**Background**

Builders of packaging and assembly machines need an AC servo motor to drive belts, pulleys and screws. It runs from a servo amplifier on 400 V mains, which also holds the stop circuit. The maker is a small electric motor works. Its lathes hold a band of 23 µm on a 110 mm diameter, and it has few skilled winders, so hand wiring inside the winding must be kept down.

**Goals**

- 4 N m continuous at standstill in 40 °C air, and 15 N m peak.
- 1.1 kW at 3,000 rpm; top speed 6,000 rpm for short moves.
- Incremental position feedback of 2,000 lines with commutation signals, and a winding temperature signal for the amplifier.
- 638 N radial load at the middle of the shaft end and 121 N axial load. Bearing rating life 20,000 h at 3,000 rpm under that load.
- IP65 with the plugs on; insulation class F.
- Connectors and feedback can be changed with hand tools, leaving the winding alone.

**Constraints**

- 5,000 motors a year, at a factory cost of no more than €190.
- Mounting to IEC 60072 FF130: pilot 110 j6, four M8 bolts on a 130 mm circle, put in from the motor's side.
- Shaft end 19 k6 by 40 mm, with a 6 × 6 × 32 mm key and an M6 centre thread.
- The machine's cables carry M23 plugs, one for power and one for signals.
- No more than 180 mm behind the mounting face, 130 mm wide, and 175 mm high over the connectors.
- No more than 6 kg.
- No holding brake.

The designer's answer:

**What the shaft and the amplifier ask**

The peak torque of 15 N m sizes the magnetic circuit and its hold in the body. The continuous 4 N m is a question of heat. The power target means 3.5 N m at 3,000 rpm (3.5 × 314 rad/s = 1.1 kW).

The shaft load acts 20 mm ahead of the mounting face. With bearing centres at 14.5 and 104 mm behind that face, the rear bearing sees 638 × 34.5 / 89.5 = 246 N and the front one 884 N.

**Short and wide, without gears**

A smaller motor with a 4:1 gearhead would have to turn at 24,000 rpm to give 6,000 at the output, and would add backlash. The drive is therefore direct.

Torque goes with bore squared times length. I choose a 63 mm stator bore and a 45 mm stack, and the body ends 160 mm behind the mounting face. A 50 mm bore would need a 71 mm stack and a body of 186 mm, over the limit. At 4 N m the shear on the rotor's surface is about 15 kPa, modest for a motor without a fan.

**Twelve coils that a machine can wind**

The stator has twelve teeth and the rotor eight poles, with one coil round each tooth. A coil spanning a whole pole would reach over 31 mm at the slots' mean radius. Its turn would be at least 152 mm long, against about 130 mm here, and the extra copper only makes heat.

Each coil has 48 turns of 0.75 mm wire, and four coils in series make a phase. This is expected to give 55 V per 1,000 rpm, so 330 V at top speed, under the amplifier's 400 V. At 58 turns it would be 399 V, with nothing left to drive current. The matching torque constant is 0.91 N m/A, so 4 N m takes 4.4 A cold.

A needle winds through the 2.5 mm slot openings and wraps each coil end round a pin. A ring-shaped board drops over all 24 pins and makes the star connection, so no winder has to sort and sleeve the coils' leads.

**Sheets, magnets and the gap**

Stator and rotor are each stacked from 90 stamped sheets of 0.5 mm M400-50A. Sheet of 0.35 mm would lose less at speed but needs 129 strokes a stack. The cost aim decides for 0.5 mm, and full speed stays a short-time duty.

Sixteen NdFeB magnets sit in two rows 7.5° apart. Twelve slots and eight poles cog every 15°, so the rows oppose each other. The magnets run 0.8 mm from the teeth, and a 0.2 mm glass band takes part of that. At 6,000 rpm each 9 g magnet pulls outward with about 100 N, which glue and band share.

**Holding a stator in aluminium that grows away from it**

The stack is shrunk into the housing with 0.1 mm of grip. Aluminium outgrows steel by about 11 µm per metre and kelvin, so the grip is gone after 0.1 / (106 × 0.000011) = 86 K, and sooner at the loose end of the tolerance. A shrink fit alone could let the hot stator turn.

Epoxy resin therefore fills the winding, six notches in the stack's rim and four crescents in the housing's bore. At 15 N m the crescents carry 280 N over about 240 mm², or 1.2 MPa. The resin also carries heat: I estimate 3.4 K/W from a coil's hot spot to the stack's rim, against 5.3 with varnish only. The price is that housing, stator and board become one spare part.

**A body in four pieces**

The housing is a 92 mm length of 6063 extrusion, 115 mm across its flats. A cast pot with 1° of draft would carry 1.6 mm more metal per side at one end, all to be bored away. A round tube slim enough for the M8 washers would have no corners for screws. The square one has them, and four scoops let the bolts in.

The front flange, rear shield and rear cover are A380 die castings. Ribs and cored pockets keep most of their walls at 3 to 5 mm, the sides lean for the die, and machining is kept to fits, flat faces, grooves and holes.

**Bearings: one fixed, one sliding**

The front bearing sits in the flange, so most of the shaft load goes straight into the machine. A 6205, with a rating of about 14 kN, gives (14 / 0.884)³ = 3,970 million turns, or 22,000 h at 3,000 rpm. A 6204 would reach about 16,500 h. A shoulder and a circlip hold its inner ring. A steel plate clamps its outer ring, which stands 0.2 mm proud, with an estimated 5 kN, so the ring stays put when the warm seat loosens.

The rear 6203 slides in the shield against a wave spring of about 85 N, which takes up the difference in growth. An O-ring keeps its outer ring from creeping.

The shaft is C45. A greased lip seal runs on it ahead of the front bearing and would wear a groove in plain C45, so the shaft is induction-hardened there and then ground. Where the 19 mm end meets the shoulder, 638 N × 20 mm gives 19 MPa of bending.

**Leads, sockets and a cover that comes off**

The encoder is bought: 48 mm across, with a hollow shaft and a spring tether. Both M23 receptacles are bought too, and stand on the cover. Leads soldered to the winding would tie the cover to the stator. Instead two latching plugs reach through windows in the shield to sockets on the ring board, a third plug serves the encoder, and the earth lead ends under a screw. Tied loops of slack beside the encoder let the cover come away far enough to unplug it.

Three thermistor beads, one on each phase, report to the amplifier and trip at 140 °C.

**Order of assembly**

1. The stack is lined, fitted with bobbins, wound and soldered to its board.
2. The housing is heated to 150 °C, which opens its bore by about 0.3 mm. The stator goes in from the rear and is potted.
3. The shield goes on with its spring and O-rings.
4. The rotor, already carrying the flange, both bearings and the shaft seal, is lowered in between centres against the magnets' pull.
5. The encoder is mounted and phased with direct current in the winding. While the current holds the rotor, a line is engraved across the shaft's shoulder and the flange. This is repeated whenever the shield has been off.
6. The cover is wired on the bench, plugged in and screwed down on its gasket.

**Check against the brief**

- **4 N m at standstill:** to be tested. I estimate 133 °C in the worst phase, only 7 K under the trip.
- **15 N m peak:** to be tested, at about 21 A hot for 2 s. That is briefly over the 19 A for which the phase plug and socket are rated, so their maker must confirm it for 2 s in this heat, or a larger pair must replace them.
- **1.1 kW at 3,000 rpm:** to be tested. The winding should reach about 132 °C and the housing 103 °C, which is hot to touch and hard on nitrile seals, so the gasket and O-rings are of fluorocarbon rubber. The machine must guard it from touch; a hot-surface sign on the label and the manual say so.
- **6,000 rpm:** to be tested. The winding gives 330 V there without load, under the 400 V; the torque that is left and the heating in short moves are open.
- **Feedback and temperature signal:** met in the signals, with 2,000 lines, 8-pole commutation and the three thermistor beads. How warm the encoder gets behind a hot housing is to be tested, and its order must then name a temperature rating above that.
- **Shaft load:** met, at 19 MPa of bending in the shaft end; 15 N m adds about 11 MPa of shear. Trebled for the sharp corner, they make √(57² + 3 × 33²) = 81 MPa, against about 250 MPa that C45 bears in endless reversals. The 121 N axial is small beside the 5 kN that clamps the front bearing.
- **Bearing life:** met by rating, at 22,000 h from the radial load alone. Where the 121 N axial and the spring's 85 N add up, the front bearing's equivalent load is 0.56 × 884 + 2 × 206 = 907 N, which leaves 20,400 h against the 20,000 h asked for. Grease life at this heat is to be tested. The bearings' own seals are of nitrile rubber, which bears only about 100 °C, so both bearings must be ordered with fluorocarbon seals instead.
- **IP65:** to be tested, at the body and at the shaft. Without a seal the shaft's passage would have only IP54, so a 25 × 40 × 5 lip seal closes it, in fluorocarbon rubber for the heat. At 6,000 rpm the shaft passes its lip at π × 0.025 × 100 = 7.9 m/s; the seal's maker must give its limit on grease, and a run at speed must show the wear. Its friction could use up the 8 K left under the trip at 3,000 rpm and belongs in the heat tests.
- **Class F:** met by rating in the potted winding. Wire, slot paper and resin are class H, and the bobbins, ring board and sockets bear 155 °C. Common FR4 bears only 130 °C and would miss by about 25 K, so the board is of glass-reinforced polyimide. PA46 sockets, rated at 150 °C, would miss by 5 K, so both are specified in polyetherimide; a maker for them is still to be found. Whether the PA6 plugs bear the heat of their sockets is to be tested.
- **Service:** met for the connectors: four cover screws, three plugs and one earth screw free the cover. Phasing a new encoder with direct current would take more than hand tools, so two lines replace the supply. One runs across the shaft's shoulder and the flange at the rotor's zero, and is read with the motor off the machine. The other is engraved by the works on each spare encoder's cap, where the slot in its hub stands at the index; neither line is drawn in the model yet. Errors of 0.2 mm at radii of 12 and 6 mm would add up to 2.9°, or 11° electrical, and cost 2% of the torque; how closely the lines can be set by hand is to be tested.
- **FF130 mounting:** met. The lathe's band of 23 µm, set to +13/−10 µm, would pass the end of j6 at −9 by 1 µm, so each pilot is gauged and any under −9 µm scrapped. The holes on the bolt circle are 10 mm, as FF130 gives them; 9 mm would miss by 1 mm.
- **Shaft end, key and thread:** met, at 19 mm +2/+15 µm (k6) by 40 mm, with a 6 × 6 × 32 mm key and an M6 centre thread.
- **M23 plugs:** met, by two receptacles with M23 × 1 threads, 6 ways for power and 17 for signals.
- **Length, width, height:** met, at 160, 115 and 155.8 mm against 180, 130 and 175 mm.
- **Mass:** about 5 kg by estimate; to be weighed.
- **No brake:** met. The shaft turns freely without current, so a hanging load would fall; the manual demands a brake in the machine on any such axis.
- **5,000 a year at €190:** not costed. Extrusion, die casting, 0.5 mm sheet and machine winding serve it. The polyimide board, the polyetherimide sockets, the shaft seal with its hardened track and the gauging of each pilot add to the cost.

The tests named above, the costing, a maker for the two sockets, the ratings still to be had for phase plug, encoder and shaft seal, the bearings' change of seals and the drawing of the two phasing lines hold up the release.

design.py (build123d, millimetres) builds the pieces and their assembly, and ends with product, the parts list, where each made piece names the folder of its shop programs. Its other words: bodies: what moves as one, the first standing still; joins: how the copies of a body hold; joints: a tree, each at 0 in the pose drawn; flexible: thin and springy; cables: drawn only; order: each copy with the way it comes from, and how far; show: about six seconds of the product at work; stands: false if it is held, hung or bolted down; mounted: what a wall, door or bench holds; in_place: wound, tied or threaded where it sits; carries: the load of its use; yearly: how many are made in a year; spec: the ratings, loads, sizes and flows of such a product; drives: what moves each axis; tools: tool points with their payload; tolerances: datums, sizes and fits that matter, by piece. Part 1 of 2:

FILE: design.py
"""AC servo motor, 115 mm frame: 4 N m, 12 teeth, 8 poles, incremental encoder, no brake.

Pieces that lie about the shaft are built along z, which runs back from the mounting face, with y up.
"""
from math import cos, hypot, radians, sin, tan

from build123d import *


# Frame
FRAME = 115
HALF = FRAME / 2
LENGTH = 160
SCREW_R, SCREW_ANGLE = 58.5, 60  # M5 screws of the flange
SHIELD_SCREW_ANGLE = 36  # the shield's lie beside the cover's, outside the gasket
SCREW_D, SCREW_CLEAR, SCREW_SINK_D, SCREW_SINK = 5, 5.5, 10, 5.5
COVER_SCREW_D, SMALL_SCREW_D, END_SCREW_D, TAIL_SCREW_D = 4, 3, 6, 4
SPIGOT_L, SPIGOT_WALL, SPIGOT_PLAY = 5, 3, 0.04
CORD, GROOVE_W, GROOVE_DEPTH, GROOVE_LAND = 1.5, 2, 1.15, 1.5  # O-rings on the spigots
LEAD_IN = 0.5
STOCK = 0.6  # on the machined faces of the die castings
DRAFT_OUT, DRAFT_IN, DRAFT_POCKET = 1.5, 3, 3.5  # the sides of the castings lean
CAST_R, RIB_W = 1.5, 2.5

# Front flange, IEC 60072 FF130
FLANGE_T, FLANGE_D = 11, 155
PILOT_D, PILOT_H, DISH_D = 110, 3, 90
DISH_Z = 0.5  # the dish's floor lies behind the shaft's shoulder, so that a wide hub runs clear
MOUNT_PCD, MOUNT_D = 130, 10
SEAL_D, SEAL_W, SEAL_Z = 40, 5, 0.3  # lip seal 25 x 40 x 5, clear of a wide hub ahead and of the circlip behind
FLANGE_WEB, FLANGE_BOSS_D, FLANGE_RIB_TOP = 3, 61, 14
FLANGE_CORINGS = [(54.5, 3, 9, 53), (54.5, 3, 67, 81), (57.5, 7.4, 27.5, 33), (64.5, 3.4, 36, 36.5), (64.5, 3.4, 53.5, 54)]  # pockets in the heavy corners: radius, width, from and to angle

# Bearings and circlip
FRONT_BORE, FRONT_OD, FRONT_W, FRONT_BALLS, FRONT_Z = 25, 52, 15, 9, 7  # 6205-2RS/C3
REAR_BORE, REAR_OD, REAR_W, REAR_BALLS, REAR_Z = 17, 40, 12, 8, 98  # 6203-2RS/C3
FRONT_END, REAR_END = FRONT_Z + FRONT_W, REAR_Z + REAR_W
SEAT_GRIP, FRONT_GRIP, REAR_PLAY = 0.01, 0.01, 0.02  # the front bearing's fits take 11 of the 13 to 28 um of C3; H7 in the shield
CREEP_RING_Z, CREEP_DEPTH = REAR_Z + REAR_W / 2, 1.25  # an O-ring keeps the floating outer ring from creeping in its seat
SHAFT_CLIP_D, SHAFT_CLIP_T, SHAFT_CLIP_GROOVE, SHAFT_CLIP_ANGLE = 23.9, 1.2, 1.3, 232  # DIN 471, 25
RETAINER_ID, RETAINER_OD, RETAINER_T, RETAINER_R, RETAINER_CLEAR = 46, 69, 2.5, 29.5, 3.4
RETAINER_SCREW_D, RETAINER_BOSS_D, RETAINER_THREAD, RETAINER_DRILLED = 3, 6.5, 8.5, 10.5
RETAINER_NIP = 0.2  # the outer ring stands proud of its boss: the retainer dishes by this and clamps it with about 5 kN, hot or cold
FLANGE_BOSS_END = FRONT_END - RETAINER_NIP
WAVE_ID, WAVE_OD, WAVE_T, WAVE_ROOM, WAVE_SQUEEZE = 33, 39.1, 0.5, 2, 0.2

# Housing
HOUSING_L, HOUSING_D = 92, 126
SCOOP_W, SCOOP_DEPTH, SCOOP_R, SCOOP_L = 18, 6.5, 4, 51  # room for an ISO 7089 M8 washer
FRONT_SEAT_D, REAR_SEAT_D = 104, 107
TAP_DRILL = {3: 2.5, 4: 3.3, 5: 4.2, 6: 5}
BODY_THREAD, BODY_DRILLED = 13, 16
LOCK_D, LOCK_W, LOCK_DEPTH, LOCK_Z, LOCK_ANGLE = 25, 4, 2, 85, 45  # four crescents in the bore key the potted stator against turning and against backing out
LOCK_R = REAR_SEAT_D / 2 + LOCK_DEPTH - LOCK_D / 2

# Rear shield and cover
SHIELD_Z, SHIELD_T, REAR_D, COVE = FLANGE_T + HOUSING_L, 12, 134, 4
SHIELD_WEB, SHIELD_BOSS_D, SHIELD_BOSS_H, SHIELD_HOLE_D, SHIELD_PAD_D, SHIELD_PAD_Z, SHIELD_RIB_TOP = 3.5, 47, 6, 20, 9, 2.5, 3
SHIELD_FLOOR = REAR_END + WAVE_ROOM - SHIELD_Z
SHIELD_END = SHIELD_Z + SHIELD_T
CREEP_GROOVE = [CREEP_RING_Z - SHIELD_Z + side * GROOVE_W / 2 for side in (-1, 1)]
SHIELD_CORINGS = [(56, 3, 17, 27.5), (58.1, 6.4, 53, 63), (56, 3, 60, 73)]
SHIELD_SINK_D, COVER_SEAT_D, COVER_SPIGOT = 9, 101, 3
COVER_SEAT_DEPTH = COVER_SPIGOT + 0.5  # the spigot's tip stays clear, so that the cover bears on its joint face alone
WINDOW_PLAY, WINDOW_R = 1.5, 5  # the plugs pass the shield through cast windows
EARTH_R, EARTH_ANGLE, LUG_T, LUG_L, WASHER_T = 43, 12, 0.8, 11, 0.5
FORK_GAP, FORK_W, FORK_L, FORK_H = 3.8, 2, 4, 2.5  # two cast ribs keep the earth lug from turning
GASKET_W, GASKET_T, GASKET_R, GASKET_GROOVE, GASKET_LAND = 1.4, 2, 0.6, 1.55, 1.7  # the cover closes metal to metal and squeezes the gasket 22%, 16 to 29% at the limits
GASKET_RUNS = [(0, 55.2), (90, 28), (40.5, 52), (-45, -5.3), (54, 64.5), (90, 55.2)]  # a quarter of its line: the way that each straight faces, and its distance from the axis
GASKET_BENDS = [5, -6.3, -5.3, 3.8, 15]  # radii between them, negative round the screws
COVER_Z = SHIELD_END
COVER_L = LENGTH - COVER_Z
COVER_WALL, COVER_GRIP, COVER_WELL_D, COVER_CLEAR = 3, 7, 8.5, 4.5
COVER_DRAFT_OUT, COVER_DRAFT_IN = 0.7, 1.5
COVER_RIB_W, COVER_RIB_DEPTH, COVER_CORNER_R, WIRE_HOLE_D = 5.6, 10.5, 2, 12
PAD_THREAD, PAD_DRILLED = 7, 8.3
LABEL_W, LABEL_L, LABEL_R, LABEL_T, LABEL_Z = 40, 80, 1, 0.1, 58

# Stator
SHEET, SHEETS, STACK_Z = 0.5, 90, 35  # a sheet is drawn with its two films of varnish
STACK = SHEET * SHEETS
STACK_END = STACK_Z + STACK
TEETH, STATOR_D, STATOR_BORE, SHRINK = 12, 106, 63, 0.1
TOOTH_W, SLOT_IN, SLOT_OUT, SLOT_GAP, TIP_T = 8.5, 34, 46.5, 2.5, 1.2
HALF_PITCH = 180 / TEETH
NOTCHES, NOTCH_W, NOTCH_DEPTH, NOTCH_R = 6, 4.2, 2.5, 0.5  # in the rim: they clock the sheets, and the resin fills them
LINER_T, LINER_CUFF = 0.13, 2.5
BOBBIN_WALL, BOBBIN_PLAY, BOBBIN_DRAFT, BOBBIN_CROWN, BOBBIN_R = 1.2, 0.25, 0.5, 2, 1.9
BOBBIN_IN_H, BOBBIN_OUT_H, POST_D, POST_H = 7, 10, 3.2, 7.5
FORMER = TOOTH_W / 2 + BOBBIN_PLAY + BOBBIN_WALL
WIRE_D, COIL_GAP = 0.75, 2.2  # the winding needle runs in the gap between two coils
TAIL_X, TAIL_Y, TERMINAL_D, TERMINAL_L, TERMINAL_Z, TERMINAL_GRIP = 47.2, 3.5, 1.2, 10.5, 3, 0.01  # the winder wraps each coil's start and finish round two pins
BOARD_T, BOARD_ID, BOARD_OD, TAIL_HOLE, LEAD_HOLE = 1.6, 64, 100, 1.5, 1.8
BOARD_Z = STACK_END + BOBBIN_OUT_H
BOARD_END = BOARD_Z + BOARD_T
SENSOR_W, SENSOR_T, SENSOR_L, SENSOR_X, SENSOR_TEETH = 4.5, 3, 7, 38.6, (165, 195, 225)  # a sleeved bead on the end turns of V, W and U
POT_Z, POT_RECESS_Z, POT_RECESS_D, POT_END = 24, 27.5, 72, 95  # the resin's ends, and its recess for the bearing retainer

# Latching plugs between the stator and the cover's harness
PHASE_WAYS, PHASE_PITCH, PHASE_PIN_D, PHASE_R, PHASE_ANGLE = 3, 6.35, 1.6, 40.3, 45
SENSOR_WAYS, SENSOR_PITCH, SENSOR_PIN_D, SENSOR_R, SENSOR_ANGLE = 2, 4.2, 1, 41, 120
HEADER_T, HEADER_H, HEADER_WALL, HEADER_EAR, HEADER_TAIL, PIN_TIP = 8.4, 19, 1, 3.5, 3, 15
FOOT_D, FOOT_H, FOOT_SLIT, FOOT_BARB, CRIMP_DEPTH, CONTACT_WALL = 5, 5.5, 1.8, 0.3, 5, 0.4
FOOT_BARB_W, FOOT_RELIEF_D = 3, HEADER_T - 2 * HEADER_WALL
MATE_IN, MATE_H, MATE_PLAY, LATCH_W, LATCH_T, LATCH_GAP, LATCH_BARB, LATCH_BAR = 12, 15, 0.05, 4, 1, 1.2, 0.6, 3

# Rotor
POLES, SKEW = 8, 7.5
MAGNET_D, MAGNET_T, MAGNET_EDGE, MAGNET_ARC, GLUE, BAND_T = 61.4, 3.5, 1.2, 41, 0.05, 0.2
MAGNET_L = STACK / 2 - 2 * GLUE
CORE_R = MAGNET_D / 2 - MAGNET_T - GLUE
CORE_BORE, CORE_GRIP, CORE_RIB_W, CORE_RIB_H, CORE_HOLE_D, CORE_HOLE_R = 30, 0.05, 1.6, 0.9, 4, 20.5
RING_D, RING_T = 53, 4

# Shaft: end to IEC 60072, 19 k6 x 40, with a DIN 6885 A key and a DIN 332 M6 centre
END_D, END_L, KEY_ANGLE = 19, 40, 55
END_THREAD, END_DRILLED, END_CENTRE_D = 16, 21, 9.6
KEY_W, KEY_L, KEYWAY_DEPTH = 6, 32, 3.5
KEYWAY_W = KEY_W - 0.02  # P9
COLLAR_D, NECK_D, STUB_D, ENCODER_BORE = 33, 23, 12, 8
COLLAR_END, CORE_SEAT_END = STACK_Z - RING_T, STACK_END + RING_T + 2
ENCODER_Z, TAIL_L, TAIL_THREAD, TAIL_DRILLED, TAIL_CENTRE_D = 119, 12, 10, 13, 5.6
SHAFT_END = ENCODER_Z + TAIL_L
SHAFT_STEPS = [(END_D + SEAT_GRIP, -END_L, 0), (FRONT_BORE + SEAT_GRIP, 0, FRONT_END), (COLLAR_D, FRONT_END, COLLAR_END),
               (CORE_BORE + CORE_GRIP, COLLAR_END, CORE_SEAT_END), (NECK_D, CORE_SEAT_END, REAR_Z), (REAR_BORE + SEAT_GRIP, REAR_Z, REAR_END + 1),
               (STUB_D, REAR_END + 1, ENCODER_Z), (ENCODER_BORE - 0.02, ENCODER_Z, SHAFT_END)]  # diameter, from, to
CAP_D, CAP_WALL, CAP_L, CAP_GAP, CAP_FLARE_D, CAP_FLARE_L, CAP_RIDGE_W, CAP_RIDGE_R = 22, 1.5, 46, 1, 30, 7, 8, 13.4

# Limits of the fits, under and over the nominal size
END_FIT, KEYWAY_FIT = (0.002, 0.015), (-0.042, -0.012)  # k6 and P9
PILOT_FIT, PILOT_RUNOUT = (-0.009, 0.013), 0.04  # j6; the lathe's band is 1 um wider, so each pilot is gauged
FRONT_BORE_FIT, FRONT_OD_FIT, REAR_BORE_FIT = (0.002, 0.011), (-0.024, -0.005), (0.001, 0.012)  # bearing seats: k5, M6 and k6
STATOR_FIT = (0.05, 0.16)  # tight at every size of the housing's H7 bore

# Encoder
ENCODER_D, ENCODER_L, ENCODER_DECK, DISC_Z, HUB_SEAT = 48, 27, 16, 13, 20
TETHER_T, TETHER_R, TETHER_DROP = 0.3, 32, ENCODER_Z - SHIELD_END
PLUG_W, PLUG_L, PLUG_T, PLUG_Y, PLUG_PITCH = 12, 8, 3.4, 19, 1.25
PLUG_Z = ENCODER_DECK + BOARD_T + 2.5

# M23 angled receptacles, built upright with the mouth toward -y
SOCKET_X, SOCKET_Z, SOCKET_AXIS = 20, 138, 27.5
BASE_W, BASE_PITCH, BASE_T, BASE_H = 25.7, 19.8, 2.2, 11.5
BARREL_D, NECK_OD, ELBOW_BORE, THREAD_D, NOSE_D = 26.6, 24, 17, 23, 21.6
MOUTH, THREAD_END, COLLAR_Y, BARREL_Y, BARREL_BACK = -40, -28.5, -27, -23, 14
INSERT_D, INSERT_BACK, POWER_FACE, SIGNAL_FACE = 20.6, -20, -27, -32
PANEL_W, PANEL_L, PANEL_Y, PANEL_DEPTH, ARROW_Y, SIDE_FLAT_L, SIDE_FLAT_Y, SIDE_FLAT_DEPTH = 9, 20, -5, 0.3, -19.5, 4.5, -11, 0.3
BASE_RING, SWIVEL_D, SWIVEL_L, SWIVEL_GRIP = 16, 20, 7, 0.02
POWER_PIN_D, SIGNAL_PIN_D, PIN_BACK = 2, 1, -18
POWER_WIRE, SIGNAL_WIRE, SLEEVED_WIRE = 2, 0.9, 1.4
LOOP_X, LOOP_Y, LOOP_Z, LOOP_R, LOOP_PITCH = 38.7, -12, 145, 7, 2.2  # a tied loop on each side of the encoder lets the cover come off far enough to unplug it
TIE_W, TIE_T = 2.5, 1


def polar(r, angle):
    return r * cos(radians(angle)), r * sin(radians(angle))


POWER_WAYS = [(0, 0)] + [polar(5.8, 72 * k) for k in range(5)]
POWER_PINS = POWER_WAYS[:4]  # earth, W, V, U; the two brake ways are empty
SIGNAL_WAYS = [polar(6.4, 90 + 360 / 11 * k) for k in range(11)] + [polar(3.2, 90 + 72 * k) for k in range(5)] + [(0, 0)]
ENCODER_PINS = sorted((SIGNAL_WAYS[k] for k in (0, 1, 8, 9, 10, 11, 12, 16)), reverse=True)
SENSOR_PINS = [SIGNAL_WAYS[7], SIGNAL_WAYS[4]]
RETAINER_SCREWS = [polar(RETAINER_R, 22.5 + 90 * k) for k in range(4)]  # on every second rib
BODY_SCREWS = [polar(SCREW_R, SCREW_ANGLE + 90 * k) for k in range(4)]
SHIELD_SCREWS = [polar(SCREW_R, a + side * SHIELD_SCREW_ANGLE) for a in (0, 180) for side in (-1, 1)]
COVER_SCREWS = [polar(SCREW_R, 45 + 90 * k) for k in range(4)]
MOUNT_HOLES = [polar(MOUNT_PCD / 2, 45 + 90 * k) for k in range(4)]
TETHER_SCREWS = [(TETHER_R, 0), (-TETHER_R, 0)]
TERMINALS = [(TAIL_X, -TAIL_Y), (TAIL_X, TAIL_Y)]
PHASE_PINS = [(PHASE_R, PHASE_PITCH * k) for k in (-1, 0, 1)]  # U, V, W, before the turn by PHASE_ANGLE
PTC_PINS = [(SENSOR_R, side * SENSOR_PITCH / 2) for side in (1, -1)]  # before the turn by SENSOR_ANGLE
EARTH_STUD = polar(EARTH_R, EARTH_ANGLE)
BASE_SCREWS = [(i * BASE_PITCH / 2, j * BASE_PITCH / 2) for i in (-1, 1) for j in (-1, 1)]
WIRE_HOLES = [(side * SOCKET_X, SOCKET_Z - COVER_Z) for side in (1, -1)]  # x and z on the cover's top
PAD_HOLES = [(x + u, z + v) for x, z in WIRE_HOLES for u, v in BASE_SCREWS]
TOOTH_ANGLES = [HALF_PITCH * (2 * k + 1) for k in range(TEETH)]


def section(*corners, plane=Plane.XZ):
    """A closed section through (u, v) corners; a third number rounds that corner."""
    with BuildSketch(plane) as sketch:
        with BuildLine():
            Polyline(*[c[:2] for c in corners], close=True)
        make_face()
        for c in corners:
            if len(c) == 3:
                fillet(sketch.vertices().sort_by_distance((c[0], c[1], 0))[0], c[2])
    return sketch.sketch


def band(r0, r1, z0, z1):
    """The section of a plain ring."""
    return section((r0, z0), (r1, z0), (r1, z1), (r0, z1))


def lean(depth, draft):
    return depth * tan(radians(draft))


def tapped_hole(size, thread, drilled):
    """A blind tapped hole with its drill point, from z = 0 downward."""
    core = TAP_DRILL[size] / 2
    with BuildPart() as hole:
        revolve(section((0, 0), (size / 2, 0), (size / 2, -thread), (core, -thread), (core, -drilled), (0, -drilled - lean(core, 20))), Axis.Z)
    return hole.part


def spigot_outline(seat_d, root, way):
    """A turned spigot from its root to its tip, with the O-ring's groove and a lead-in."""
    r, floor = (seat_d - SPIGOT_PLAY) / 2, seat_d / 2 - GROOVE_DEPTH
    steps = [(r, 0), (r, GROOVE_LAND), (floor, GROOVE_LAND), (floor, GROOVE_LAND + GROOVE_W), (r, GROOVE_LAND + GROOVE_W), (r, SPIGOT_L - LEAD_IN), (r - LEAD_IN, SPIGOT_L)]
    return [(u, root + way * v) for u, v in steps]


def slot_edge(x, gap):
    """How far from a tooth's middle something may reach at x, to leave this gap to its neighbour."""
    return lean(x, HALF_PITCH) - gap / 2 / cos(radians(HALF_PITCH))


def coil_build(x):
    """How thick a coil is wound at x."""
    return slot_edge(x, COIL_GAP) - FORMER


def turned(x, y, angle):
    c, s = polar(1, angle)
    return x * c - y * s, x * s + y * c


def cored_pocket(outline, mouth, floor, radius, angle=DRAFT_POCKET):
    """A drafted pocket with a rounded floor."""
    with BuildPart() as pocket:
        extrude(outline, floor - mouth, dir=(0, 0, 1))
        draft(pocket.faces().filter_by(Plane.XY, reverse=True), Plane((0, 0, mouth), z_dir=(0, 0, floor - mouth)), angle)
        fillet(pocket.faces().sort_by(Axis.Z)[0 if floor < mouth else -1].edges(), radius)
    return pocket.part


def coring(radius, width, start, end, mouth, floor, angle=DRAFT_POCKET):
    """A pocket along an arc."""
    with BuildSketch(Plane.XY.offset(mouth)) as outline:
        SlotArc(Edge.make_three_point_arc(*[polar(radius, a) for a in (start, (start + end) / 2, end)]), width)
    return cored_pocket(outline.sketch, mouth, floor, 0.7, angle)


def bay(inner, outer, ribs, mouth, floor):
    """The pocket between two of a wheel's ribs, the first of which lies on +x."""
    with BuildSketch(Plane.XY.offset(mouth)) as outline:
        Circle(outer)
        Circle(inner, mode=Mode.SUBTRACT)
        for angle, side in ((0, Align.MIN), (360 / ribs, Align.MAX)):
            Rectangle(FRAME, FRAME, angle, align=(Align.CENTER, side), mode=Mode.INTERSECT)
            Rectangle(FRAME, RIB_W, angle, mode=Mode.SUBTRACT)
        fillet(outline.vertices(), 2 * CAST_R)
    return cored_pocket(outline.sketch, mouth, floor, CAST_R)


def flange_casting():
    parting, tip, end = FLANGE_T + STOCK, FLANGE_T + SPIGOT_L + STOCK, FLANGE_BOSS_END + STOCK
    pilot, dish, spigot, seat, seal = PILOT_D / 2 + STOCK, DISH_D / 2 - STOCK, FRONT_SEAT_D / 2 + STOCK, FRONT_OD / 2 - STOCK / 2, SEAL_D / 2 - STOCK
    wall, boss = FRONT_SEAT_D / 2 - SPIGOT_WALL, FLANGE_BOSS_D / 2
    inner, outer = boss + lean(end - FLANGE_RIB_TOP, DRAFT_IN), wall - lean(tip - FLANGE_RIB_TOP, DRAFT_IN)
    with BuildPart() as casting:
        revolve(section((seal, DISH_Z - STOCK), (dish - lean(PILOT_H, 6), DISH_Z - STOCK, 0.8), (dish, -PILOT_H - STOCK), (pilot, -PILOT_H - STOCK), (pilot + lean(PILOT_H, DRAFT_IN), -STOCK, 0.6),
                        (HALF - 1, -STOCK), (HALF - 1, parting), (spigot + lean(SPIGOT_L, DRAFT_IN), parting), (spigot, tip), (wall, tip),
                        (outer, FLANGE_RIB_TOP), (inner, FLANGE_RIB_TOP), (boss, end), (seat, end),
                        (seat - lean(FLANGE_BOSS_END - FRONT_Z, 2), FRONT_Z + STOCK, 0.8), (seal + lean(FRONT_Z, DRAFT_IN), FRONT_Z + STOCK)), Axis.Z)
        with BuildSketch(Plane.XY.offset(parting)):
            Rectangle(FRAME, FRAME)
        plate = extrude(amount=-parting - STOCK, taper=DRAFT_OUT, mode=Mode.PRIVATE)
        corners = revolve(section((HALF - 2, -STOCK), (FLANGE_D / 2 - lean(parting + STOCK, DRAFT_OUT), -STOCK), (FLANGE_D / 2, parting), (HALF - 2, parting)), Axis.Z, mode=Mode.PRIVATE)
        add(plate & corners)
        with PolarLocations(0, 8, start_angle=22.5):
            add(bay(inner, outer, 8, FLANGE_RIB_TOP, DISH_Z + FLANGE_WEB), mode=Mode.SUBTRACT)
        # Bosses for the bearing retainer's screws
        with BuildSketch(Plane.XY.offset(FLANGE_WEB)):
            with Locations(*RETAINER_SCREWS):
                Circle(RETAINER_BOSS_D / 2 + lean(end - FLANGE_WEB, DRAFT_IN - 0.5))
        extrude(amount=end - FLANGE_WEB, taper=DRAFT_IN - 0.5)
        with PolarLocations(0, 4):
            for pocket in FLANGE_CORINGS:
                add(coring(*pocket, parting, FLANGE_WEB), mode=Mode.SUBTRACT)
        with BuildSketch(Plane.XY.offset(parting)):
            with Locations(*MOUNT_HOLES):
                Circle((MOUNT_D - STOCK) / 2)
            with Locations(*BODY_SCREWS):
                Circle((SCREW_CLEAR - STOCK) / 2)
        extrude(amount=-parting - STOCK, taper=DRAFT_IN, mode=Mode.SUBTRACT)
    return casting.part


def make_front_flange():
    out, pilot, dish, seal, seat = FLANGE_D, PILOT_D / 2, DISH_D / 2, SEAL_D / 2, (FRONT_OD - FRONT_GRIP) / 2
    tip = FLANGE_T + SPIGOT_L
    with BuildPart() as flange:
        add(flange_casting())
        # Turned: mounting face, pilot, dish, seal seat, bearing seat and spigot
        revolve(section((out, 0), (pilot, 0), (pilot, LEAD_IN - PILOT_H), (pilot - LEAD_IN, -PILOT_H), (dish + LEAD_IN, -PILOT_H), (dish, LEAD_IN - PILOT_H), (dish, DISH_Z, 0.2),
                        (seal + LEAD_IN, DISH_Z), (seal, DISH_Z + LEAD_IN), (seal, FRONT_Z), (seat, FRONT_Z),
                        (seat, FLANGE_BOSS_END - LEAD_IN), (seat + LEAD_IN, FLANGE_BOSS_END), (dish, FLANGE_BOSS_END), (dish, tip),
                        *spigot_outline(FRONT_SEAT_D, FLANGE_T, 1)[::-1], (out, FLANGE_T)), Axis.Z, mode=Mode.INTERSECT)
        with Locations(*MOUNT_HOLES):
            Hole(MOUNT_D / 2)
        with Locations(*BODY_SCREWS):
            Hole(SCREW_CLEAR / 2)
            Cylinder(SCREW_SINK_D / 2, 2 * SCREW_SINK, mode=Mode.SUBTRACT)
        with Locations(*[(x, y, FLANGE_BOSS_END) for x, y in RETAINER_SCREWS]):
            add(tapped_hole(RETAINER_SCREW_D, RETAINER_THREAD, RETAINER_DRILLED), mode=Mode.SUBTRACT)
    return flange.part


def make_bearing_retainer():
    with BuildPart() as retainer:
        with BuildSketch():
            Circle(RETAINER_OD / 2)
            Circle(RETAINER_ID / 2, mode=Mode.SUBTRACT)
            with Locations(*RETAINER_SCREWS):
                Circle(RETAINER_CLEAR / 2, mode=Mode.SUBTRACT)
        extrude(amount=RETAINER_T)
    return retainer.part


def housing_bore():
    """From the front: the flange's seat, the stator's shoulder and seat, and the shield's seat, with lead-ins for the O-rings."""
    front, stator, rear, start, end = FRONT_SEAT_D / 2, STATOR_D / 2, REAR_SEAT_D / 2, STACK_Z - FLANGE_T, STACK_END - FLANGE_T
    return [(front + LEAD_IN, 0), (front, 1), (front, start), (stator, start), (stator, end + 1), (rear, end + 3), (rear, HOUSING_L - 1), (rear + LEAD_IN, HOUSING_L)]


def make_housing():
    with BuildPart() as housing:
        with BuildSketch():
            Rectangle(FRAME, FRAME)
            Circle(HOUSING_D / 2, mode=Mode.INTERSECT)
        extrude(amount=HOUSING_L)
        revolve(section((0, 0), *housing_bore(), (0, HOUSING_L)), Axis.Z, mode=Mode.SUBTRACT)
        # Scoops for the heads of the mounting bolts
        with BuildPart(mode=Mode.PRIVATE) as scoop:
            with BuildSketch(Plane.YZ.offset(HOUSING_D / 2 - SCOOP_DEPTH)):
                SlotOverall(2 * SCOOP_L, SCOOP_W, rotation=90)
            extrude(amount=2 * SCOOP_DEPTH)
            fillet(scoop.faces().sort_by(Axis.X)[0].edges(), SCOOP_R)
        with PolarLocations(0, 4, start_angle=45):
            add(scoop.part, mode=Mode.SUBTRACT)
        with Locations(*[Pos(x, y, z) * Rot(turn, 0, 0) for screws, z, turn in ((BODY_SCREWS, 0, 180), (SHIELD_SCREWS, HOUSING_L, 0)) for x, y in screws]):
            add(tapped_hole(SCREW_D, BODY_THREAD, BODY_DRILLED), mode=Mode.SUBTRACT)
        # Crescents that the potting resin fills
        with BuildSketch(Plane.XY.offset(LOCK_Z - FLANGE_T)):
            with PolarLocations(LOCK_R, 4, start_angle=LOCK_ANGLE):
                Circle(LOCK_D / 2)
        extrude(amount=LOCK_W, mode=Mode.SUBTRACT)
    return housing.part


def gasket_line(inset=0):
    """What the gasket's middle line encloses, less an inset: it follows the cover's walls, and passes inside the screws."""
    quarter = []
    for (a, p), (b, q), bend in zip(GASKET_RUNS, GASKET_RUNS[1:], GASKET_BENDS):
        c, s = polar(1, b - a)
        quarter.append((*turned(p - inset, (q - inset - (p - inset) * c) / s, a), abs(bend - inset)))
    half = quarter + [(-x, y, r) for x, y, r in quarter[::-1]]
    return section(*half, *[(-x, -y, r) for x, y, r in half], plane=Plane.XY)


def gasket_strip(width):
    with BuildSketch() as strip:
        add(gasket_line(-width / 2))
        add(gasket_line(width / 2), mode=Mode.SUBTRACT)
    return strip.sketch


def shield_casting():
    parting, web, tip, nose, lip = SHIELD_T + STOCK, SHIELD_T - SHIELD_WEB, -SPIGOT_L - STOCK, -SHIELD_BOSS_H - STOCK, SHIELD_T + COVER_SPIGOT + STOCK
    spigot, wall, boss, seat = REAR_SEAT_D / 2 + STOCK, REAR_SEAT_D / 2 - SPIGOT_WALL, SHIELD_BOSS_D / 2, REAR_OD / 2 - STOCK / 2
    hole, rim, foot = SHIELD_HOLE_D / 2, COVER_SEAT_D / 2, HOUSING_D / 2
    inner, outer = boss + lean(SHIELD_RIB_TOP - nose, DRAFT_IN), wall - lean(SHIELD_RIB_TOP - tip, DRAFT_IN)
    with BuildPart() as casting:
        revolve(section((hole - STOCK, SHIELD_T), (hole - STOCK / 2, SHIELD_FLOOR - STOCK), (seat - lean(SHIELD_FLOOR + SHIELD_BOSS_H, 2.5), SHIELD_FLOOR - STOCK, 0.8), (seat, nose), (boss, nose),
                        (inner, SHIELD_RIB_TOP), (outer, SHIELD_RIB_TOP), (wall, tip), (spigot, tip), (spigot + lean(SPIGOT_L, DRAFT_IN), -STOCK),
                        (HALF - 1, -STOCK), (HALF - 1, parting), (rim + STOCK + lean(COVER_SPIGOT, DRAFT_IN), parting, 0.6), (rim + STOCK, lip), (rim - 2, lip), (rim - 2.5, SHIELD_T, 0.8)), Axis.Z)
        with BuildSketch(Plane.XY.offset(parting)):
            Rectangle(FRAME, FRAME)
        plate = extrude(amount=-parting - STOCK, taper=DRAFT_OUT, mode=Mode.PRIVATE)
        # The corners rise from the housing's circle to the cover's in a cove
        with BuildSketch(Plane.XZ):
            with BuildLine():
                crest = (REAR_D / 2 - lean(parting - COVE, DRAFT_OUT), COVE)
                Polyline(crest, (REAR_D / 2, parting), (HALF - 2, parting), (HALF - 2, -STOCK), (foot - 0.1, -STOCK), (foot, 0))
                RadiusArc((foot, 0), crest, COVE + 1)
            make_face()
        add(plate & revolve(axis=Axis.Z, mode=Mode.PRIVATE))
        with PolarLocations(0, 4, start_angle=90):
            add(bay(inner, outer, 4, SHIELD_RIB_TOP, web), mode=Mode.SUBTRACT)
        # Bosses for the encoder's tether and the earth screw
        with BuildSketch(Plane.XY.offset(web)):
            with Locations(*TETHER_SCREWS, EARTH_STUD):
                Circle(SHIELD_PAD_D / 2)
        extrude(amount=SHIELD_PAD_Z - web, taper=DRAFT_IN)
        with PolarLocations(0, 2):
            for radius, width, start, end in SHIELD_CORINGS:
                for span in ((start, end), (-end, -start)):
                    add(coring(radius, width, *span, -STOCK, web), mode=Mode.SUBTRACT)
        with BuildSketch(Plane.XY.offset(-STOCK)):
            with Locations(*COVER_SCREWS, *SHIELD_SCREWS):
                Circle((TAP_DRILL[4] - 0.1) / 2)
        extrude(amount=web, taper=DRAFT_IN - 0.5, mode=Mode.SUBTRACT)
        with BuildSketch(Plane.XY.offset(parting)):
            with Locations(*SHIELD_SCREWS):
                Circle(SHIELD_SINK_D / 2 - STOCK)
        extrude(amount=-SCREW_SINK, taper=DRAFT_IN + 1, mode=Mode.SUBTRACT)
        # Windows for the two plugs, and the fork for the earth lug
        with BuildSketch(Plane.XY.offset(SHIELD_T)):
            for r, angle, length in ((PHASE_R, PHASE_ANGLE, PHASE_WAYS * PHASE_PITCH), (SENSOR_R, SENSOR_ANGLE, SENSOR_WAYS * SENSOR_PITCH)):
                with PolarLocations(r, 1, start_angle=angle):
                    RectangleRounded(HEADER_T + 2 * WINDOW_PLAY, length + 2 * (HEADER_WALL + LATCH_GAP + LATCH_T + LATCH_BARB + WINDOW_PLAY), WINDOW_R)
        extrude(amount=-SHIELD_WEB - CAST_R, taper=-2 * DRAFT_IN, mode=Mode.SUBTRACT)
        with BuildSketch(Plane.XY.offset(SHIELD_T)):
            with Locations((EARTH_STUD[0], EARTH_STUD[1] - LUG_L + FORK_L / 2)):
                with GridLocations(FORK_GAP + FORK_W, 0, 2, 1):
                    SlotOverall(FORK_L, FORK_W, rotation=90)
        extrude(amount=FORK_H, taper=2 * DRAFT_IN)
    return casting.part


def make_rear_shield():
    out, seat, hole, rim, lip = REAR_D, (REAR_OD + REAR_PLAY) / 2, SHIELD_HOLE_D / 2, (COVER_SEAT_D - 2 * SPIGOT_PLAY) / 2, SHIELD_T + COVER_SPIGOT
    with BuildPart() as shield:
        add(shield_casting())
        # Turned: both joint faces and spigots, and the bearing seat
        revolve(section((out, 0), *spigot_outline(REAR_SEAT_D, 0, -1), (REAR_OD, -SPIGOT_L), (REAR_OD, -SHIELD_BOSS_H), (seat + LEAD_IN, -SHIELD_BOSS_H), (seat, LEAD_IN - SHIELD_BOSS_H),
                        (seat, SHIELD_FLOOR), (hole, SHIELD_FLOOR), (hole, lip), (rim - LEAD_IN, lip), (rim, lip - LEAD_IN), (rim, SHIELD_T), (out, SHIELD_T)), Axis.Z, mode=Mode.INTERSECT)
        revolve(band(hole, REAR_OD / 2 + CREEP_DEPTH, *CREEP_GROOVE), Axis.Z, mode=Mode.SUBTRACT)
        with Locations(Plane.XY.offset(SHIELD_T)):
            with Locations(*SHIELD_SCREWS):
                CounterBoreHole(SCREW_CLEAR / 2, SHIELD_SINK_D / 2, SCREW_SINK)
            with Locations(*COVER_SCREWS, EARTH_STUD):
                Hole(COVER_SCREW_D / 2)
            with Locations(*TETHER_SCREWS):
                Hole(SMALL_SCREW_D / 2)
        with BuildSketch(Plane.XY.offset(SHIELD_T)):
            add(gasket_strip(GROOVE_W))
        extrude(amount=GASKET_GROOVE, dir=(0, 0, -1), mode=Mode.SUBTRACT)
    return shield.part


def cover_casting():
    depth, floor, top = COVER_L + STOCK, COVER_L - COVER_WALL, STOCK / 2 + lean(COVER_L + STOCK, COVER_DRAFT_OUT)
    with BuildSketch(Plane.XY.offset(-STOCK)) as room:
        add(gasket_line(GASKET_LAND))
        # A rib under each pair of receptacle screws
        with Locations(*[(x, HALF) for x, _ in PAD_HOLES[::2]]):
            SlotOverall(2 * COVER_RIB_DEPTH, COVER_RIB_W, rotation=90, mode=Mode.SUBTRACT)
        fillet([v for v in room.vertices(Select.LAST) if v.Y > HALF - COVER_RIB_DEPTH + COVER_RIB_W], COVER_CORNER_R)
    with BuildPart() as casting:
        with BuildSketch(Plane.XY.offset(-STOCK)):
            with Locations((0, top / 2)):
                Rectangle(FRAME, FRAME + top)
        extrude(amount=depth, taper=COVER_DRAFT_OUT)
        revolve(section((0, -STOCK), (REAR_D / 2, -STOCK), (REAR_D / 2 - lean(depth, COVER_DRAFT_OUT), COVER_L), (0, COVER_L)), Axis.Z, mode=Mode.INTERSECT)
        chamfer(casting.faces().sort_by(Axis.Z)[-1].edges(), LEAD_IN)
        add(cored_pocket(room.sketch, -STOCK, floor, 0.7, COVER_DRAFT_IN), mode=Mode.SUBTRACT)
        # A well for each screw, drawn out to core the boss over the shield's screw beside it
        for ends in [(a + side * 45, a + side * SHIELD_SCREW_ANGLE) for a in (0, 180) for side in (-1, 1)]:
            add(coring(SCREW_R, COVER_WELL_D + 2 * lean(COVER_L - COVER_GRIP, COVER_DRAFT_IN), *sorted(ends), COVER_L, COVER_GRIP, COVER_DRAFT_IN), mode=Mode.SUBTRACT)
    return casting.part


def make_rear_cover():
    with BuildPart() as cover:
        add(cover_casting())
        # Milled: the joint face, the top, and the seat for the shield's spigot
        with Locations((0, HALF, 0)):
            Box(2 * FRAME, 2 * FRAME, FRAME, align=(Align.CENTER, Align.MAX, Align.MIN), mode=Mode.INTERSECT)
        seat = COVER_SEAT_D / 2
        revolve(section((0, 0), (seat + LEAD_IN, 0), (seat, LEAD_IN), (seat, COVER_SEAT_DEPTH), (0, COVER_SEAT_DEPTH)), Axis.Z, mode=Mode.SUBTRACT)
        with Locations(*COVER_SCREWS):
            Hole(COVER_CLEAR / 2)
        with Locations(*[Pos(x, HALF, z) * Rot(-90, 0, 0) for x, z in WIRE_HOLES]):
            CounterSinkHole(WIRE_HOLE_D / 2, WIRE_HOLE_D / 2 + LEAD_IN, COVER_RIB_DEPTH, 90)
        with Locations(*[Pos(x, HALF, z) * Rot(-90, 0, 0) for x, z in PAD_HOLES]):
            add(tapped_hole(SMALL_SCREW_D, PAD_THREAD, PAD_DRILLED), mode=Mode.SUBTRACT)
    return cover.part


def make_cover_gasket():
    with BuildPart() as gasket:
        extrude(gasket_strip(GASKET_W), GASKET_T / 2, both=True)
        fillet(gasket.edges().group_by(Axis.Z)[0] + gasket.edges().group_by(Axis.Z)[-1], GASKET_R)
    return gasket.part


def make_label():
    """Printed with the motor's ratings and a hot-surface sign."""
    with BuildPart() as label:
        with BuildSketch():
            RectangleRounded(LABEL_W, LABEL_L, LABEL_R)
        extrude(amount=LABEL_T)
    return label.part


def make_shaft():
    """The seat of core and balance rings is knurled; the seal's track is induction-hardened; the track, the bearing seats and both ends are ground between 60 degree centres."""
    with BuildPart() as shaft:
        revolve(section((0, -END_L), *[(d / 2, z) for d, z0, z1 in SHAFT_STEPS for z in (z0, z1)], (0, SHAFT_END)), Axis.Z)
        # A lead-in on each step, at the end that its part comes from
        ends = [(d, z0) for d, z0, z1 in SHAFT_STEPS[:2]] + [(d, z1) for d, z0, z1 in SHAFT_STEPS[3:]]
        chamfer([e for e in shaft.edges().filter_by(GeomType.CIRCLE) if any(abs(2 * e.radius - d) + abs(e.arc_center.Z - z) < 0.001 for d, z in ends)], LEAD_IN)
        revolve(band(SHAFT_CLIP_D / 2, FRONT_BORE, FRONT_Z - SHAFT_CLIP_GROOVE, FRONT_Z), Axis.Z, mode=Mode.SUBTRACT)
        with BuildSketch(Plane.YZ.offset(END_D / 2 - KEYWAY_DEPTH)):
            with Locations((0, -END_L / 2)):
                SlotOverall(KEY_L, KEYWAY_W, rotation=90)
        extrude(amount=KEY_W, mode=Mode.SUBTRACT)
        with Locations(Pos(0, 0, -END_L) * Rot(180, 0, 0)):
            add(tapped_hole(END_SCREW_D, END_THREAD, END_DRILLED), mode=Mode.SUBTRACT)
        with Locations((0, 0, SHAFT_END)):
            add(tapped_hole(TAIL_SCREW_D, TAIL_THREAD, TAIL_DRILLED), mode=Mode.SUBTRACT)
        for d, z, way in ((END_CENTRE_D, -END_L, 1), (TAIL_CENTRE_D, SHAFT_END, -1)):
            revolve(section((0, z), (d / 2, z), (0, z + way * lean(d / 2, 60))), Axis.Z, mode=Mode.SUBTRACT)
    return shaft.part


def slot_corners():
    """Both sides of the slot that lies on +x, from inside the bore to its apex in the yoke and back."""
    on_tooth = lambda x: tuple(Vector(x, -TOOTH_W / 2).rotate(Axis.Z, HALF_PITCH))[:2]
    side = [(STATOR_BORE / 2 - 1, SLOT_GAP / 2), (STATOR_BORE / 2 + TIP_T, SLOT_GAP / 2, 0.3), (*on_tooth(SLOT_IN - 0.2), 0.3), (*on_tooth(SLOT_OUT + 0.2), 0.3)]
    return side + [((SLOT_OUT + 0.2) / cos(radians(HALF_PITCH)), 0, 3)] + [(c[0], -c[1], *c[2:]) for c in side[::-1]]


def make_stator_lamination():
    with BuildPart() as lamination:
        with BuildSketch():
            Circle((STATOR_D + SHRINK) / 2)
            Circle(STATOR_BORE / 2, mode=Mode.SUBTRACT)
            slot = section(*slot_corners(), plane=Plane.XY)
            with PolarLocations(0, TEETH):
                add(slot, mode=Mode.SUBTRACT)
            with PolarLocations(STATOR_D / 2, NOTCHES, start_angle=HALF_PITCH):
                RectangleRounded(2 * NOTCH_DEPTH, NOTCH_W, NOTCH_R, mode=Mode.SUBTRACT)
        extrude(amount=SHEET)
    return lamination.part


def make_slot_liner():
    """Lines the slot on +x; its back stands out of the stack at both ends, behind the bobbins' outer cheeks."""
    with BuildPart() as liner:
        with BuildSketch() as paper:
            add(section(*slot_corners(), plane=Plane.XY))
            offset(amount=-LINER_T, mode=Mode.SUBTRACT)
            Rectangle(2 * SLOT_IN, SLOT_GAP + 1, mode=Mode.SUBTRACT)
        extrude(amount=STACK, dir=(0, 0, 1))
        with BuildSketch(Plane.XY.offset(-LINER_CUFF)):
            add(paper.sketch)
            Rectangle(2 * SLOT_OUT, STATOR_D, mode=Mode.SUBTRACT)
        extrude(amount=STACK + 2 * LINER_CUFF, dir=(0, 0, 1))
    return liner.part


def make_rotor_lamination():
    """The holes lie half the skew off the poles: the rear half of the stack is turned over, and its holes stay in line."""
    with BuildPart() as lamination:
        with BuildSketch():
            Circle(CORE_R)
            with PolarLocations(CORE_R, POLES, start_angle=180 / POLES + SKEW / 2):
                Rectangle(2 * CORE_RIB_H, CORE_RIB_W)
            Circle(CORE_BORE / 2, mode=Mode.SUBTRACT)
            with PolarLocations(CORE_HOLE_R, POLES):
                Circle(CORE_HOLE_D / 2, mode=Mode.SUBTRACT)
        extrude(amount=SHEET)
    return lamination.part


def make_balance_ring():
    """Balancing putty goes into its holes."""
    with BuildPart() as ring:
        revolve(band(CORE_BORE / 2, RING_D / 2, 0, RING_T), Axis.Z)
        chamfer(ring.edges().filter_by(GeomType.CIRCLE).group_by(SortBy.RADIUS)[0], LEAD_IN)
        with PolarLocations(CORE_HOLE_R, POLES):
            Hole(CORE_HOLE_D / 2)
    return ring.part


def make_bobbin_half():
    """Lies on the tooth along +x, with the stack's end face at z = 0."""
    depth, inside = STACK / 2 - 0.1, TOOTH_W / 2 + BOBBIN_PLAY
    thin, outside = lean(depth, BOBBIN_DRAFT), inside + BOBBIN_WALL
    with BuildPart() as bobbin:
        extrude(section((-outside + thin, -depth), (outside - thin, -depth), (outside, 0), (outside - 0.02, BOBBIN_CROWN, BOBBIN_R), (-outside + 0.02, BOBBIN_CROWN, BOBBIN_R), (-outside, 0),
                        plane=Plane.YZ.offset(SLOT_IN + BOBBIN_WALL / 2)), SLOT_OUT - SLOT_IN - BOBBIN_WALL, dir=(1, 0, 0))
        # Cheeks; the outer one carries the winding board
        for x, height in ((SLOT_IN, BOBBIN_IN_H), (SLOT_OUT - BOBBIN_WALL, BOBBIN_OUT_H)):
            with BuildSketch() as cheek:
                with Locations((x + BOBBIN_WALL / 2, 0)):
                    Rectangle(BOBBIN_WALL, 2 * slot_edge(x, COIL_GAP))
            extrude(amount=height, taper=BOBBIN_DRAFT)
            extrude(cheek.sketch, amount=-depth, taper=BOBBIN_DRAFT)
        # Two posts for the terminal pins stand on the yoke, each behind a slot for the wire
        with BuildSketch():
            with Locations(*TERMINALS):
                Circle(POST_D / 2)
        extrude(amount=POST_H, taper=BOBBIN_DRAFT)
        with BuildSketch(Plane.XY.offset(POST_H)):
            with Locations(*TERMINALS):
                Rectangle(2 * POST_D, POST_D)
        extrude(amount=BOBBIN_OUT_H - POST_H, taper=-2, mode=Mode.SUBTRACT)
        with Locations(*[(x, y, POST_H) for x, y in TERMINALS]):
            Hole((TERMINAL_D - TERMINAL_GRIP) / 2, POST_H - TERMINAL_Z)
        extrude(section((-inside - thin, -depth), (inside + thin, -depth), (inside, 0), (-inside, 0), plane=Plane.YZ), STATOR_D, dir=(1, 0, 0), mode=Mode.SUBTRACT)
    return bobbin.part


def make_terminal_pin():
    """Its point finds the board's hole from 0.6 away."""
    r = TERMINAL_D / 2
    with BuildPart() as pin:
        revolve(section((0, 0), (r - 0.2, 0), (r, LEAD_IN), (r, TERMINAL_L - 1), (0.15, TERMINAL_L), (0, TERMINAL_L)), Axis.Z)
    return pin.part


def make_winding_board():
    with BuildPart() as board:
        with BuildSketch():
            Circle(BOARD_OD / 2)
            Circle(BOARD_ID / 2, mode=Mode.SUBTRACT)
            with PolarLocations(0, TEETH, start_angle=HALF_PITCH):
                with Locations(*TERMINALS):
                    Circle(TAIL_HOLE / 2, mode=Mode.SUBTRACT)
            with Locations(*[turned(*pin, PHASE_ANGLE) for pin in PHASE_PINS]):
                Circle(LEAD_HOLE / 2, mode=Mode.SUBTRACT)
            with Locations(polar(SENSOR_R, SENSOR_ANGLE)):
                Circle(FOOT_D / 2, mode=Mode.SUBTRACT)
        extrude(amount=BOARD_T)
    return board.part


def coil_outside(grow=0):
    """What a coil and its tooth fill."""
    with BuildPart() as outside:
        for x in (SLOT_IN + BOBBIN_WALL, SLOT_OUT - BOBBIN_WALL):
            build = coil_build(x) + grow
            with BuildSketch(Plane.YZ.offset(x)):
                with Locations((0, STACK / 2)):
                    RectangleRounded(2 * (FORMER + build), STACK + 2 * (BOBBIN_CROWN + build), BOBBIN_R + build)
        loft(ruled=True)
    return outside.part


def make_coil():
    """48 turns round the tooth along +x, from the stack's front face; each tail is wrapped twice round its pin at the rear."""
    leave = SLOT_OUT - 4.5
    with BuildPart() as coil:
        add(coil_outside())
        with BuildSketch(Plane.YZ):
            with Locations((0, STACK / 2)):
                RectangleRounded(2 * FORMER, STACK + 2 * BOBBIN_CROWN, BOBBIN_R)
        extrude(amount=STATOR_D, mode=Mode.SUBTRACT)
        with BuildSketch(Plane.XY.offset(STACK + POST_H)):
            with Locations(*TERMINALS):
                Circle(TERMINAL_D / 2 + WIRE_D)
                Circle(TERMINAL_D / 2, mode=Mode.SUBTRACT)
        extrude(amount=2 * WIRE_D)
        for x, y in TERMINALS:
            start, end = Vector(leave, y, STACK + BOBBIN_CROWN + coil_build(leave) - 0.4), Vector(x - 1, y, STACK + POST_H + 1.1)
            with BuildSketch(Plane(start, z_dir=end - start)):
                Circle(WIRE_D / 2)
            extrude(amount=(end - start).length)
    return coil.part


def make_thermistor():
    """One bead in its insulating sleeves, lying on z = 0."""
    with BuildPart() as sensor:
        with BuildSketch(Plane.XZ):
            with Locations((0, SENSOR_T / 2)):
                SlotOverall(SENSOR_W, SENSOR_T)
        extrude(amount=SENSOR_L / 2, both=True)
    return sensor.part


ON_END_TURNS = Pos(SENSOR_X, 0, STACK_END + BOBBIN_CROWN + coil_build(SENSOR_X)) * Rot(0, -HALF_PITCH, 0)


def wound_tooth():
    """The room that a tooth's coil, cheeks, posts, pins and liner cuffs take in the resin, from the stack's front face."""
    with BuildPart() as room:
        add(coil_outside(GLUE))
        for x, height in ((SLOT_IN, BOBBIN_IN_H), (SLOT_OUT - BOBBIN_WALL, BOBBIN_OUT_H)):
            with Locations((x + BOBBIN_WALL / 2, 0, STACK / 2)):
                Box(BOBBIN_WALL + 2 * GLUE, 2 * slot_edge(x, COIL_GAP), STACK + 2 * height)
        with Locations((SLOT_OUT, 0, STACK / 2)):
            Box(2 * BOBBIN_PLAY, 2 * slot_edge(SLOT_OUT + 0.5, 0), STACK + 2 * LINER_CUFF)
        with Locations(*[(x, y, STACK / 2) for x, y in TERMINALS]):
            Cylinder(POST_D / 2, STACK + 2 * (POST_H + 2 * WIRE_D))
        with Locations(*[(x, y, STACK + TERMINAL_Z) for x, y in TERMINALS]):
            Cylinder(TERMINAL_D / 2 + GLUE, TERMINAL_L, align=(Align.CENTER, Align.CENTER, Align.MIN))
            Box(6, WIRE_D + 2 * GLUE, POST_H + 2 * WIRE_D - TERMINAL_Z, align=(Align.MAX, Align.CENTER, Align.MIN))
    return room.part

def make_potting():
    """Cast in the housing round a mandrel, which leaves a funnel for the rotor."""
    bore, recess, front, rear = STATOR_BORE / 2, POT_RECESS_D / 2, FRONT_SEAT_D / 2, REAR_SEAT_D / 2
    with BuildPart() as resin:
        revolve(section((bore, STACK_Z), (bore, STACK_Z - 2), (bore + 1.5, POT_RECESS_Z), (recess, POT_RECESS_Z), (recess + 1, POT_Z), (front, POT_Z), (front, STACK_Z)), Axis.Z)
        revolve(section((bore, STACK_END), (STATOR_D / 2, STACK_END), *[(r, FLANGE_T + z) for r, z in housing_bore()[4:6]], (rear, POT_END), (bore, POT_END)), Axis.Z)
        # Webs through the slots and the rim's notches tie the two ends to the stack
        with BuildSketch(Plane.XY.offset(STACK_Z)):
            with PolarLocations(bore + 0.1, TEETH):
                Rectangle(SLOT_OUT + 1 - bore, SLOT_GAP, align=(Align.MIN, Align.CENTER))
            with PolarLocations(STATOR_D / 2 - NOTCH_DEPTH, NOTCHES, start_angle=HALF_PITCH):
                RectangleRounded(NOTCH_DEPTH - GLUE, NOTCH_W, NOTCH_R, align=(Align.MIN, Align.CENTER))
        extrude(amount=STACK)
        with BuildSketch(Plane.XY.offset(LOCK_Z)):
            with PolarLocations(LOCK_R, 4, start_angle=LOCK_ANGLE):
                Circle(LOCK_D / 2)
            Circle(front, mode=Mode.SUBTRACT)
        extrude(amount=LOCK_W)
        with Locations(*[Pos(0, 0, STACK_Z) * Rot(0, 0, a) for a in TOOTH_ANGLES]):
            add(wound_tooth(), mode=Mode.SUBTRACT)
        with Locations(*[Rot(0, 0, a) * ON_END_TURNS for a in SENSOR_TEETH]):
            Box(SENSOR_W, SENSOR_L, 2 * SENSOR_T, mode=Mode.SUBTRACT)
        revolve(band(BOARD_ID / 2, BOARD_OD / 2, BOARD_Z, BOARD_END), Axis.Z, mode=Mode.SUBTRACT)
        with Locations(Pos(*polar(PHASE_R, PHASE_ANGLE), BOARD_END) * Rot(0, 0, PHASE_ANGLE)):
            add(make_phase_socket(), mode=Mode.SUBTRACT)
            with GridLocations(0, PHASE_PITCH, 1, PHASE_WAYS):
                add(make_phase_pin(), mode=Mode.SUBTRACT)
        with Locations(Pos(*polar(SENSOR_R, SENSOR_ANGLE), BOARD_END) * Rot(0, 0, SENSOR_ANGLE)):
            add(make_sensor_socket(), mode=Mode.SUBTRACT)
            Box(FOOT_SLIT, SENSOR_PITCH + FOOT_SLIT, 2 * FOOT_H, mode=Mode.SUBTRACT)
            Cylinder(FOOT_RELIEF_D / 2, CRIMP_DEPTH, align=(Align.CENTER, Align.CENTER, Align.MIN), mode=Mode.SUBTRACT)
    return resin.part


def mating_face(length, play, z):
    """A latching plug's nose; the cut corner keys it."""
    t, w = HEADER_T / 2 - HEADER_WALL - play, length / 2 - play
    return section((-t, -w), (t, -w), (t, w - 1.5), (t - 1.5, w), (-t, w), plane=Plane.XY.offset(z))


def header(ways, pitch, pin):
    """The shroud of a row of pins along y, with an eye at each end for the plug's latches."""
    length = ways * pitch + 2 * HEADER_WALL
    with BuildPart() as shroud:
        Box(HEADER_T, length, HEADER_H, align=(Align.CENTER, Align.CENTER, Align.MIN))
        extrude(mating_face(ways * pitch, 0, HEADER_H), MATE_IN, dir=(0, 0, -1), mode=Mode.SUBTRACT)
        chamfer(shroud.faces().sort_by(Axis.Z)[-1].inner_wires()[0].edges(), LEAD_IN)
        with BuildSketch(Plane.XY.offset(HEADER_H)):
            with PolarLocations(length / 2, 2, start_angle=90):
                Rectangle(HEADER_EAR, LATCH_W + 3, align=(Align.MIN, Align.CENTER))
                Rectangle(LATCH_GAP + LATCH_T + MATE_PLAY, LATCH_W + 1, align=(Align.MIN, Align.CENTER), mode=Mode.SUBTRACT)
        extrude(amount=-LATCH_BAR)
        with GridLocations(0, pitch, 1, ways):
            Hole(pin / 2)
    return shroud.part


def latching_plug(ways, pitch, pin):
    """From the header's mouth at z = 0; pinching the two arms frees it."""
    end = ways * pitch / 2 + HEADER_WALL
    inner, outer, catch = end + LATCH_GAP, end + LATCH_GAP + LATCH_T, -LATCH_BAR - MATE_PLAY
    with BuildPart() as plug:
        Box(HEADER_T, 2 * end, MATE_H, align=(Align.CENTER, Align.CENTER, Align.MIN))
        extrude(mating_face(ways * pitch, MATE_PLAY, 0), MATE_IN - LEAD_IN, dir=(0, 0, -1))
        arm = extrude(section((end, MATE_H), (outer, MATE_H), (outer, catch), (outer + LATCH_BARB, catch), (outer - 0.4, catch - 2.5), (inner, catch - 2.5), (inner, MATE_H - 2), (end, MATE_H - 2),
                              plane=Plane.YZ), LATCH_W / 2, both=True, mode=Mode.PRIVATE)
        with PolarLocations(0, 2):
            add(arm)
        with Locations((0, 0, MATE_H)):
            with GridLocations(0, pitch, 1, ways):
                CounterBoreHole(pin / 2 + MATE_PLAY, pin / 2 + CONTACT_WALL, MATE_H + MATE_IN - LEAD_IN - HEADER_WALL)
    return plug.part


def header_pin(d, foot):
    with BuildPart() as pin:
        revolve(section((0, foot), (d / 2, foot), (d / 2, PIN_TIP, 0.4 * d), (0, PIN_TIP)), Axis.Z)
    return pin.part


def crimp_contact(pin):
    """A sleeve on the pin, with the lead crimped in behind; its sprung tines are left out"""
    r, mouth, end = pin / 2, LEAD_IN + HEADER_WALL - MATE_IN, MATE_H - CRIMP_DEPTH
    with BuildPart() as sleeve:
        revolve(section((0, 0), (r, 0), (r, mouth), (r + CONTACT_WALL, mouth), (r + CONTACT_WALL, end), (0, end)), Axis.Z)
    return sleeve.part


def make_phase_socket():
    return header(PHASE_WAYS, PHASE_PITCH, PHASE_PIN_D)


def make_sensor_socket():
    """The thermistors' leads come up through its split foot to the pins, and so meet no copper of the board."""
    r, catch = FOOT_D / 2 - MATE_PLAY, -BOARD_T - MATE_PLAY
    with BuildPart() as socket:
        add(header(SENSOR_WAYS, SENSOR_PITCH, SENSOR_PIN_D))
        revolve(section((0, 0), (r, 0), (r, catch), (FOOT_D / 2 + FOOT_BARB, catch), (r - LEAD_IN, -FOOT_H), (0, -FOOT_H)), Axis.Z)
        # The two legs spring from the end of their slit, each with a barb on its middle; they snap in before the leads are threaded
        revolve(band(r, FOOT_RELIEF_D / 2, 0, CRIMP_DEPTH), Axis.Z, mode=Mode.SUBTRACT)
        with BuildSketch():
            Circle(FOOT_RELIEF_D / 2)
            Circle(r, mode=Mode.SUBTRACT)
            Rectangle(FOOT_RELIEF_D + 1, FOOT_BARB_W, mode=Mode.SUBTRACT)
        extrude(amount=FOOT_H, dir=(0, 0, -1), mode=Mode.SUBTRACT)
        with Locations((0, 0, CRIMP_DEPTH)):
            Box(FOOT_SLIT, SENSOR_PITCH + FOOT_SLIT, CRIMP_DEPTH + FOOT_H, align=(Align.CENTER, Align.CENTER, Align.MAX), mode=Mode.SUBTRACT)
    return socket.part


def make_phase_plug():
    return latching_plug(PHASE_WAYS, PHASE_PITCH, PHASE_PIN_D)


def make_sensor_plug():
    return latching_plug(SENSOR_WAYS, SENSOR_PITCH, SENSOR_PIN_D)


def make_phase_pin():
    return header_pin(PHASE_PIN_D, -HEADER_TAIL)


def make_sensor_pin():
    return header_pin(SENSOR_PIN_D, CRIMP_DEPTH)


def make_phase_contact():
    return crimp_contact(PHASE_PIN_D)


def make_sensor_contact():
    return crimp_contact(SENSOR_PIN_D)


def magnet_crown(turn=0, grow=0):
    """Three points of a magnet's outer arc."""
    edge = MAGNET_D / 2 - MAGNET_T + MAGNET_EDGE + grow
    return polar(edge, turn - MAGNET_ARC / 2), polar(MAGNET_D / 2 + grow, turn), polar(edge, turn + MAGNET_ARC / 2)


def make_magnet():
    seat = [polar(MAGNET_D / 2 - MAGNET_T, a) for a in (-MAGNET_ARC / 2, 0, MAGNET_ARC / 2)]
    crown = magnet_crown()
    with BuildPart() as magnet:
        with BuildSketch():
            with BuildLine():
                ThreePointArc(*seat)
                ThreePointArc(*crown)
                Line(seat[0], crown[0])
                Line(seat[2], crown[2])
            make_face()
        extrude(amount=MAGNET_L, dir=(0, 0, 1))
    return magnet.part


def make_rotor_band():
    with BuildPart() as tape:
        with BuildSketch():
            for grow, mode in ((BAND_T, Mode.ADD), (0, Mode.SUBTRACT)):
                crowns = [magnet_crown(360 / POLES * k, grow) for k in range(POLES)]
                with BuildLine():
                    for k, crown in enumerate(crowns):
                        ThreePointArc(*crown)
                        Line(crowns[k - 1][2], crown[0])
                make_face(mode=mode)
        extrude(amount=MAGNET_L, dir=(0, 0, 1))
    return tape.part


def ball_track(bore, outside):
    """A deep-groove bearing's pitch radius, ball radius, and half the gap between its rings."""
    height = (outside - bore) / 2
    return (bore + outside) / 4, 0.295 * height, 0.18 * height


def bearing_ring(bore, outside, width, side):
    """side: -1 for the inner ring, 1 for the outer."""
    pitch, ball, gap = ball_track(bore, outside)
    seat, land = (outside if side > 0 else bore) / 2, pitch + side * gap
    with BuildPart() as ring:
        revolve(section((seat, 0, 0.6), (seat, width, 0.6), (land, width), (land, 0)), Axis.Z)
        with Locations((0, 0, width / 2)):
            Torus(pitch, ball + 0.02, mode=Mode.SUBTRACT)
    return ring.part


def bearing_balls(bore, outside, width, count):
    pitch, ball, gap = ball_track(bore, outside)
    with BuildPart() as caged:
        revolve(band(pitch - gap / 2, pitch + gap / 2, width / 2 - 0.6, width / 2 + 0.6), Axis.Z)
        with Locations((0, 0, width / 2)):
            with PolarLocations(pitch, count, start_angle=180 / count):
                Sphere(ball)
    return caged.part


def bearing_seal(bore, outside, width):
    """About the bearing's middle plane."""
    pitch, ball, gap = ball_track(bore, outside)
    with BuildPart() as seal:
        revolve(band(pitch - gap, pitch + gap, width / 2 - 1.5, width / 2 - 0.3), Axis.Z)
    return seal.part
